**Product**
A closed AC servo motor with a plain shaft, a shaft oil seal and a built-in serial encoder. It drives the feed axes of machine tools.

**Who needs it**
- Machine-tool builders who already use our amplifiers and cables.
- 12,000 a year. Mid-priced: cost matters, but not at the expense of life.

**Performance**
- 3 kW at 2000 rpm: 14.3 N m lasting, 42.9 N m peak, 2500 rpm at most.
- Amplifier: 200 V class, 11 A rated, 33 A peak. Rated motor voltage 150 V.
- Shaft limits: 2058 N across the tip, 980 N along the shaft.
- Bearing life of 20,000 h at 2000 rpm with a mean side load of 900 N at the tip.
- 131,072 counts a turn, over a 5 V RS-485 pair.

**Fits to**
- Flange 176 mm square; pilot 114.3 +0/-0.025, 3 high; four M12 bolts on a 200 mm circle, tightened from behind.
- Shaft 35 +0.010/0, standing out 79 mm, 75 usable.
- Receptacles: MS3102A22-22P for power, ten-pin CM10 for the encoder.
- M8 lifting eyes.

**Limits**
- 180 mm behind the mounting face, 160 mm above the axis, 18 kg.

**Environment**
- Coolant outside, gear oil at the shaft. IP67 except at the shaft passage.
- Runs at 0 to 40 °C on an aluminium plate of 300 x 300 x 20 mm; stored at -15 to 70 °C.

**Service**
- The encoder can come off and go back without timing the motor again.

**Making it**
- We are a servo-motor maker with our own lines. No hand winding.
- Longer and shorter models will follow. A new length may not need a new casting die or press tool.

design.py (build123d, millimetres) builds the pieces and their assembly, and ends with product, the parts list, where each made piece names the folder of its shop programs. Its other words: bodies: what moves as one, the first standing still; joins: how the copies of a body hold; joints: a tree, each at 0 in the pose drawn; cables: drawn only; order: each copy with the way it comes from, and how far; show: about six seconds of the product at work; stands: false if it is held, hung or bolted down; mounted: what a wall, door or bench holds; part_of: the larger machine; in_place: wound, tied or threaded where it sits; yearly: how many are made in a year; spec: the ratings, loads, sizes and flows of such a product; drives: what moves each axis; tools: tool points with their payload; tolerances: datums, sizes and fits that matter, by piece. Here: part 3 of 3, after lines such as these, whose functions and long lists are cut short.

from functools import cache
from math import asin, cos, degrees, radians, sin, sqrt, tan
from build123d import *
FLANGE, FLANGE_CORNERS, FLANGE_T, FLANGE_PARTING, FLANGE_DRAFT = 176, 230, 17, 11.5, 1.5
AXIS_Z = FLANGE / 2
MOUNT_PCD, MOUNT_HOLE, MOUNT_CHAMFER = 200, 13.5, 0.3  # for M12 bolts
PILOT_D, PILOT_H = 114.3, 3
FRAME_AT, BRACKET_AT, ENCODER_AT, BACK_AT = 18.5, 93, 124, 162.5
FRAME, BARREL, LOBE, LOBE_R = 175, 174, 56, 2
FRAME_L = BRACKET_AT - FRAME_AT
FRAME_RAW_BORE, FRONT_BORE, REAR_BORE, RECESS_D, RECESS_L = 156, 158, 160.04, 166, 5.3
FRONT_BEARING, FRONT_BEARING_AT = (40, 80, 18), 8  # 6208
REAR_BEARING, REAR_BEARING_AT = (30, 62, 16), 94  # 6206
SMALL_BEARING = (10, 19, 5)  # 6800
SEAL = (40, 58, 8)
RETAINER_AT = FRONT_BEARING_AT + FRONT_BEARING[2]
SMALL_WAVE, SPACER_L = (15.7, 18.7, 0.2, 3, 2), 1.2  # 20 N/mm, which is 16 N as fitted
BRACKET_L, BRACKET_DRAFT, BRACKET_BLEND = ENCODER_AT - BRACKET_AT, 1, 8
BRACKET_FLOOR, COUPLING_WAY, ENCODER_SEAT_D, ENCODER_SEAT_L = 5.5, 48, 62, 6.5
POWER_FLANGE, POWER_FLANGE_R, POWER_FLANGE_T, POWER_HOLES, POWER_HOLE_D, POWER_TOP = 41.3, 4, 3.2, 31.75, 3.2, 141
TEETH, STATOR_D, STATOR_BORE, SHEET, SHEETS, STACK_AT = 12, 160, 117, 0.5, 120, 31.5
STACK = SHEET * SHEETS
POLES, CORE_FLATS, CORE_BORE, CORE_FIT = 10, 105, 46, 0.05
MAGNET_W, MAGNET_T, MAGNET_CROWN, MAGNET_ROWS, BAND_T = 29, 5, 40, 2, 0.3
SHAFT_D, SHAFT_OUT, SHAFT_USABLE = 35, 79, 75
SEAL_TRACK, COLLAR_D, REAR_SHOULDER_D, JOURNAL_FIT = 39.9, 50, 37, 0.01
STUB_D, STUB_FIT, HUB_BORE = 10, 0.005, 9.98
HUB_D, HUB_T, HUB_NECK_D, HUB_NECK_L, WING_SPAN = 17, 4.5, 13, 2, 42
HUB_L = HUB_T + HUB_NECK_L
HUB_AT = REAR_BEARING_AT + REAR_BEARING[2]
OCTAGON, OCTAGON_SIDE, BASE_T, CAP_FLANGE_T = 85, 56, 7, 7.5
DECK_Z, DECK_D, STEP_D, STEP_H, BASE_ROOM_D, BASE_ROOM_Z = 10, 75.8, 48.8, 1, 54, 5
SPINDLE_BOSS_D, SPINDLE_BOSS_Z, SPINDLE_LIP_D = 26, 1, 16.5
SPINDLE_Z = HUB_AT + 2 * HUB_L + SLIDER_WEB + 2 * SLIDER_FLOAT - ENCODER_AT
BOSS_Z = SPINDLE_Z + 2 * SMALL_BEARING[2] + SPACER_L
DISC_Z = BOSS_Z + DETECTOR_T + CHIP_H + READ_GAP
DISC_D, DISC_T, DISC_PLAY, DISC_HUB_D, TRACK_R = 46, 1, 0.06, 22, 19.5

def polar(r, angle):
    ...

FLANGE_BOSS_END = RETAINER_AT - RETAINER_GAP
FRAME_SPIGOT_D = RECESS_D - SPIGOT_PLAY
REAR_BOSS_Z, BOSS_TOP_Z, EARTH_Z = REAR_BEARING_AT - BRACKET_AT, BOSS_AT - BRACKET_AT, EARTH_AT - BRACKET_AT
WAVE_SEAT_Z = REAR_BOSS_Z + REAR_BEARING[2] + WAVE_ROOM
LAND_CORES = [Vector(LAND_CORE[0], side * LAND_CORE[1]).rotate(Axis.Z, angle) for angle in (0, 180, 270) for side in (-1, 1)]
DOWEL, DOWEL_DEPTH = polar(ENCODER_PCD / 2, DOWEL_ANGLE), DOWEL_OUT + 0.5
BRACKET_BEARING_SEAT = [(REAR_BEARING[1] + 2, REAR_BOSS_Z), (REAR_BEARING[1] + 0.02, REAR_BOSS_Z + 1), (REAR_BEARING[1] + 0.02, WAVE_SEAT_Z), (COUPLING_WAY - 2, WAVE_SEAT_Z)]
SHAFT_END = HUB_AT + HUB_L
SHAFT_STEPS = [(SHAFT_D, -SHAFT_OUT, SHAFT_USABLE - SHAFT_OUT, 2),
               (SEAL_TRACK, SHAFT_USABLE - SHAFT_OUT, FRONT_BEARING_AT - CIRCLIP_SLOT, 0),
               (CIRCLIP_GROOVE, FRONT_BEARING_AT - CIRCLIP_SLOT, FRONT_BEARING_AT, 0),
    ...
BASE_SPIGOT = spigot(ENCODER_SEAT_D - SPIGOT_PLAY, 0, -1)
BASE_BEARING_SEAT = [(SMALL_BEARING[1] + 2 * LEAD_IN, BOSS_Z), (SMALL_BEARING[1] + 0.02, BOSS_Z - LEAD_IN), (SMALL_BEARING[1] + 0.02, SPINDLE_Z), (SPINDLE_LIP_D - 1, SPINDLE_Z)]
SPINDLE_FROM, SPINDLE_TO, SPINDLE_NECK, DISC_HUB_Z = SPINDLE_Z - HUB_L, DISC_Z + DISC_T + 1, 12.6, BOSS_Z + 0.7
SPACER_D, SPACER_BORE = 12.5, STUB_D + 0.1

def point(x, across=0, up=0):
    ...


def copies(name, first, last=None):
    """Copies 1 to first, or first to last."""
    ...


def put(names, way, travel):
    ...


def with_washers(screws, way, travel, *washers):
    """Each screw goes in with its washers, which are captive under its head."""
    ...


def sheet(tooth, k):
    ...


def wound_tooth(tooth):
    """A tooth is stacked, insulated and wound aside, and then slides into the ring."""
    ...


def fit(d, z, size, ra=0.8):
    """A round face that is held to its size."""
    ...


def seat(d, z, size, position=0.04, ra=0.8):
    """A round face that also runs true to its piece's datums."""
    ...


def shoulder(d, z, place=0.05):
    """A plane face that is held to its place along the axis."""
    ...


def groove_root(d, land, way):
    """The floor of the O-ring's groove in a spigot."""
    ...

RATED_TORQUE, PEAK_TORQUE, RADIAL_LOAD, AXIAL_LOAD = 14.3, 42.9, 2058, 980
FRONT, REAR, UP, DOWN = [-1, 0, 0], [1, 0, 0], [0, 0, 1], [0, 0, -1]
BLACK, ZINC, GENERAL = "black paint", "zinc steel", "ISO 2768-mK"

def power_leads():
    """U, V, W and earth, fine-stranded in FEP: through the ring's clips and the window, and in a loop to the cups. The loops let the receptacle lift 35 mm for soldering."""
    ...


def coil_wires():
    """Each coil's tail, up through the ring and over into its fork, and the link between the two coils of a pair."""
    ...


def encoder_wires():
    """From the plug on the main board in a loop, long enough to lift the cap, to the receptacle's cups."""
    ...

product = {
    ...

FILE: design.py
    "joins": [
        # The sheets of a tooth carry a bonding varnish
        *[[sheet(tooth, k), sheet(tooth, k + 1), "glue"] for tooth in range(TEETH) for k in range(SHEETS - 1)],
        *[[sheet(tooth, SHEETS // 2), sheet((tooth + 1) % TEETH, SHEETS // 2), "weld"] for tooth in range(TEETH)],
        # The whole ring is bonded into the frame with epoxy and cured at 130 C, so that the frame grips it at any working heat
        # That grip widens the frame: its spigots, lands and grooves are finished afterwards, true to the stator's bore
        *[[sheet(tooth, k), "Frame-1", "glue"] for tooth in range(TEETH) for k in range(0, SHEETS, 16)],
        # The dip varnish binds insulators, liners, coils, ring and bars
        *[[f"Tooth insulator-{end * TEETH + tooth + 1}", sheet(tooth, end * (SHEETS - 1)), "glue"] for end in (0, 1) for tooth in range(TEETH)],
        *[[f"Stator coil-{k % TEETH + 1}", f"Tooth insulator-{k + 1}", "glue"] for k in range(2 * TEETH)],
        *[[f"Slot liner-{k + 1}", f"Stator coil-{k // 2 + 1}", "glue"] for k in range(2 * TEETH)],
        *[["Connection ring-1", name, "glue"] for name in copies("Tooth insulator", TEETH + 1, 2 * TEETH)],
        *[[f"{bar} bus bar-1", "Connection ring-1", "glue"] for bar in ("Star", "U", "V", "W")],
        ["Rotor core-1", "Shaft-1", "press"],  # shrunk on hot
        *[[name, "Rotor core-1", "glue"] for name in ["Magnet cage-1", *copies("Magnet", POLES * MAGNET_ROWS)]],
        *[["Magnet band-1", name, "glue"] for name in copies("Magnet", POLES * MAGNET_ROWS)],
        ["Front bearing inner ring-1", "Shaft-1", "press"],
        ["Rear bearing inner ring-1", "Shaft-1", "press"],
        ["Circlip-1", "Shaft-1", "snap"],
        ["Oil seal-1", "Front flange-1", "press"],
        *[[name, "Rear bracket-1", "press"] for name in copies("Core plug", len(LAND_CORES))],
        ["Coupling hub-1", "Shaft-1", "press"],
        ["Coupling hub-2", "Encoder shaft-1", "press"],
        *[[name, "Encoder shaft-1", "press"] for name in copies("Encoder bearing inner ring", 2)],
        *[[name, "Encoder base-1", "glue"] for name in copies("Encoder bearing outer ring", 2)],  # while the wave washer holds them apart
        ["Encoder dowel-1", "Encoder base-1", "press"],
        ["Code disc-1", "Encoder shaft-1", "glue"],
        ["Board link-1", "Detector board-1", "solder"],
        ["Link socket-1", "Main board-1", "solder"],
        ["Emitter-1", "Main board-1", "solder"],
        ["Board socket-1", "Main board-1", "solder"],
        ["Board plug-1", "Board socket-1", "snap"],
        ["Hot-surface mark-1", "Frame-1", "glue"],
    ],
    # Supply, all from the amplifier, which also holds the overload trip, forced stop and dynamic brake:
    #   motor    3 phases, 11 A rated, 33 A peak: power contacts A, B, C, leads of 2 mm2, bus bars of 3.6 mm2, coils in star; leads and coil tails are fused in the bars' forks
    #            15 N m at 11 A, 43 at 33 A, and 165 V at 2000 rpm with warm magnets, from a 200 V class amplifier; near 2500 rpm it weakens the field
    #   earth    power contact D, a lead of 2 mm2, the ring terminal on the rear bracket
    #   encoder  5 V, 0.15 A, with an RS-485 pair, a 3.6 V battery line and the shield: encoder receptacle (pins 8 and 5, 1 and 2, 4, 10), six wires, the main board's socket
    #   detector 3.3 V, 20 mA, switched, and six signals: main board, socket strip, pin strip. The emitter takes 13 mA from the main board. There is no brake or fan.
    "cables": [*power_leads(), *coil_wires(), *encoder_wires()],
    "order": [
        {"put": ["Frame-1"]},
        {"group": "stator", "steps": [
            *[step for tooth in range(TEETH) for step in wound_tooth(tooth)],
            put("Connection ring-1", REAR, 10),
            put([f"{bar} bus bar-1" for bar in ("Star", "U", "V", "W")], REAR, 10),
        ]},
        put("@stator", REAR, 95),  # once it is cured, the frame goes back to the lathe for its spigots
        put("Frame O-ring-1", FRONT, 10),
        put("Frame O-ring-2", REAR, 20),
        {"group": "rotor", "steps": [
            {"put": ["Shaft-1"]},
            put("Rotor core-1", REAR, 95),
            put("Magnet cage-1", FRONT, 130),
            *[put([f"Magnet-{row * POLES + k + 1}" for row in range(MAGNET_ROWS)], [0, *polar(1, 90 + k * 360 / POLES)], 10) for k in range(POLES)],
            {"put": ["Magnet band-1"], "in_place": "wound"},
            put(["Rear bearing inner ring-1", "Rear bearing outer ring-1"], REAR, 30),
            put("Coupling hub-1", REAR, 10),
        ]},
        {"group": "rotor and flange", "steps": [
            {"put": ["Front flange-1"]},
            put(["Front bearing inner ring-1", "Front bearing outer ring-1"], REAR, 25),
            put("Bearing retainer-1", REAR, 10),
            put(copies("Retainer screw, thread lock", 4), REAR, 15),
            put("@rotor", REAR, 115),  # a tube through the seal's bore backs the inner ring
            put("Circlip-1", FRONT, 95),
            put("Oil seal-1", FRONT, 90),
        ]},
        put("@rotor and flange", FRONT, 115),
        *with_washers(copies("Front screw", 4), FRONT, 40, copies("Spring washer M8", 4)),
        {"group": "bracket", "steps": [
            {"put": ["Rear bracket-1"]},
            put(copies("Core plug", len(LAND_CORES)), FRONT, 10),
            put("Earth terminal-1", FRONT, 30),
            *with_washers(["Earth screw-1"], FRONT, 35, ["Spring washer M4-1"]),
            put("Wave washer-1", FRONT, 30),
        ]},
        put("@bracket", REAR, 35),
        *with_washers(copies("Rear screw", 4), REAR, 55, copies("Spring washer M8", 5, 8)),
        put("Box gasket-1", UP, 10),
        put("Connector box-1", UP, 20),
        *with_washers(copies("Box screw", 4), UP, 45, copies("Spring washer M5", 4)),
        put("Receptacle gasket-1", UP, 10),
        put(["Power receptacle-1", *copies("Power contact", 4)], UP, 20),
        *with_washers(copies("Power receptacle screw", 4), UP, 35, copies("Spring washer M3", 4)),
        put("Coupling slider-1", REAR, 20),  # with a film of PFPE grease on its jaws
        {"group": "spindle", "steps": [
            {"put": ["Encoder shaft-1"]},
            put(["Encoder bearing inner ring-2", "Encoder bearing outer ring-2"], FRONT, 25),
            put("Bearing spacer-1", FRONT, 20),
            put("Encoder wave washer-1", FRONT, 20),
            put(["Encoder bearing inner ring-1", "Encoder bearing outer ring-1"], FRONT, 15),
        ]},
        {"group": "encoder", "steps": [
            {"put": ["Encoder base-1"]},
            put("Encoder dowel-1", FRONT, 15),
            put("@spindle", REAR, 25),
            put("Coupling hub-2", FRONT, 15),  # the press bears on the spindle's rear end
            put("Code disc-1", REAR, 15),
            {"group": "detector", "steps": [{"put": ["Detector board-1"]}, put("Board link-1", REAR, 15)]},
            put("@detector", DOWN, 35),  # slid in under the disc, and set on the disc's signals before its screws are tightened
            put(copies("Detector screw, thread lock", 2), REAR, 15),
            put("Emitter holder-1", REAR, 25),
            {"group": "main board", "steps": [{"put": ["Main board-1"]}, put("Board socket-1", REAR, 10), put("Link socket-1", FRONT, 10), put("Emitter-1", FRONT, 10)]},
            put("@main board", REAR, 10),
            put(copies("Board screw, thread lock", 4), REAR, 30),
            put("Base O-ring-1", FRONT, 10),
        ]},
        put("@encoder", REAR, 20),
        *with_washers(copies("Base screw", 4), REAR, 40, copies("Spring washer M4", 2, 5)),
        put("Cap O-ring-1", REAR, 25),
        put("Board plug-1", DOWN, 10),
        {"group": "cap", "steps": [
            {"put": ["Encoder cap-1"]},
            put("Receptacle O-ring-1", UP, 10),
            put("Encoder receptacle-1", UP, 15),
            put(copies("Encoder receptacle screw", 4), UP, 15),
        ]},
        put("@cap", REAR, 35),
        *with_washers(copies("Cap screw", 4), REAR, 40, copies("Spring washer M3", 5, 8), copies("Washer M3", 4)),
        put("Hot-surface mark-1", UP, 10),
    ],
    "show": [
        {"move": {"shaft": 360}, "seconds": 1.5},
        {"move": {"shaft": 90}, "seconds": 1},
        {"move": {"shaft": 1800}, "seconds": 2, "steady": True},
        {"move": {"shaft": 0}, "seconds": 1.5},
    ],
    "stands": False,
    "mounted": ["Front flange-1"],
    "part_of": "feed axis of a machine tool",
    "tools": [{"on": "Shaft-1", "at": point(-SHAFT_OUT), "payload_kg": round(RADIAL_LOAD / 9.8)}],
    # The temperatures are those of storage; it runs at 0 to 40 C. IP67 leaves out the shaft's passage.
    "spec": {"size": [SHAFT_OUT + BACK_AT, FLANGE, AXIS_Z + POWER_TOP], "grams": 16000, "volts": 150, "watts": 3000, "rpm": 2000, "ip": 67, "celsius": [-15, 70],
             "mates": [["Front flange-1", f"PCD {MOUNT_PCD}"]],
             "loads": [{"on": "Shaft-1", "newtons": RADIAL_LOAD, "way": DOWN, "at": point(-SHAFT_OUT)}, {"on": "Shaft-1", "newtons": AXIAL_LOAD, "way": REAR, "at": point(-SHAFT_OUT)},
                       {"joint": "shaft", "newton_metres": PEAK_TORQUE}]},
    # The shoulders hold the room of the coupling and of the wave washer within 0.4 and 0.2
    "tolerances": {
        "Front flange": {"general": GENERAL, "datums": [[0, PILOT_D / 2 + 10, 0], [0, PILOT_D / 2, -1]],
                         "features": [fit(PILOT_D, -1, [-0.025, 0]), seat(FRONT_BEARING[1], FRONT_BEARING_AT + 9, "H7"), seat(RECESS_D, FRAME_AT - 3, "H7"), seat(SEAL[1], 1, "H8", ra=1.6),
                                      shoulder(FRONT_BEARING[1] - 6, FRONT_BEARING_AT, 0.02), shoulder(FRONT_BEARING[1] + 6, FLANGE_BOSS_END, 0.02), shoulder(FRAME - 4, FRAME_AT)]},
        "Frame": {"general": GENERAL, "datums": [[0, FRAME / 2 - 2, 0], [0, FRAME_SPIGOT_D / 2, -0.7]],
                  "features": [seat(REAR_BORE, FRAME_L / 2, "H7"), fit(FRAME_SPIGOT_D, -0.7, "js6"), seat(FRAME_SPIGOT_D, FRAME_L + 0.7, "js6"),
                               groove_root(FRAME_SPIGOT_D, 0, -1), groove_root(FRAME_SPIGOT_D, FRAME_L, 1), shoulder(FRAME - 4, FRAME_L)]},

        "Rear bracket": {"general": GENERAL, "datums": [[0, 2 - FRAME / 2, 0], [0, RECESS_D / 2, 3]],
                         "features": [seat(BRACKET_BEARING_SEAT[1][0], REAR_BOSS_Z + 9, "H7"), seat(RECESS_D, 3, "H7"), seat(ENCODER_SEAT_D, BRACKET_L - 3, "H7"),
                                      shoulder(REAR_BEARING[1] - 6, WAVE_SEAT_Z), shoulder(OCTAGON - 3, BRACKET_L), {"at": [*DOWEL, BRACKET_L - 2], "size": "H11", "position": 0.1}]},
        "Shaft": {"general": GENERAL, "datums": [[0, COLLAR_D / 2 - 2, RETAINER_AT], [0, SHAFT_STEPS[3][0] / 2, FRONT_BEARING_AT + 9]],
                  "features": [fit(SHAFT_D, -SHAFT_OUT / 2, [0, 0.01]), seat(SEAL_TRACK, 1, "h8", ra=0.4), seat(SHAFT_STEPS[3][0], FRONT_BEARING_AT + 9, "js5"), seat(SHAFT_STEPS[7][0], REAR_BEARING_AT + 9, "js5"),
                               seat(CORE_BORE + CORE_FIT, STACK_AT + STACK / 2, "js6"), seat(STUB_D + STUB_FIT, SHAFT_END - 2, "js5"), shoulder(REAR_SHOULDER_D - 3, REAR_BEARING_AT), shoulder(2 * STUB_D, HUB_AT)]},
        "Rotor core": {"general": GENERAL, "datums": [[0, CORE_BORE, 0], [0, CORE_BORE / 2, STACK / 2]], "features": [fit(CORE_BORE, STACK / 2, "JS7", 1.6)]},
        "Coupling hub": {"general": GENERAL, "datums": [[0, HUB_NECK_D / 2 - 0.7, 0], [0, HUB_BORE / 2, HUB_L / 2]], "features": [fit(HUB_BORE, HUB_L / 2, "H6"), shoulder(HUB_D - 3, HUB_L, 0.1)]},
        "Encoder base": {"general": GENERAL, "datums": [[0, OCTAGON / 2 - 1.5, 0], [0, BASE_SPIGOT[0][0] / 2, -0.7]],
                         "features": [fit(BASE_SPIGOT[0][0], -0.7, "js7"), groove_root(BASE_SPIGOT[0][0], 0, -1), seat(BASE_BEARING_SEAT[1][0], BOSS_Z - 3, "H7"), fit(DECK_D, BASE_T + 1, "h9", 1.6),
                                      shoulder(SMALL_BEARING[1] - 1.2, SPINDLE_Z), shoulder(SPINDLE_BOSS_D - 3, BOSS_Z), {"at": [*DOWEL, BASE_T / 2], "size": "H7", "position": 0.1}]},
        "Encoder shaft": {"general": GENERAL, "datums": [[0, SPINDLE_NECK / 2 - 0.6, BOSS_Z], [0, (STUB_D + STUB_FIT) / 2, SPINDLE_Z]],
                          "features": [fit(STUB_D + STUB_FIT, SPINDLE_Z, "js5", 0.4), seat(STUB_D, DISC_Z + DISC_T / 2, "h7", 0.02), shoulder(DISC_HUB_D - 6, DISC_Z, 0.03)]},
        "Bearing spacer": {"general": GENERAL, "datums": [[0, SPACER_D / 2 - 0.6, 0]], "features": [shoulder(SPACER_D - 1.2, SPACER_L, 0.02)]},
    },
}
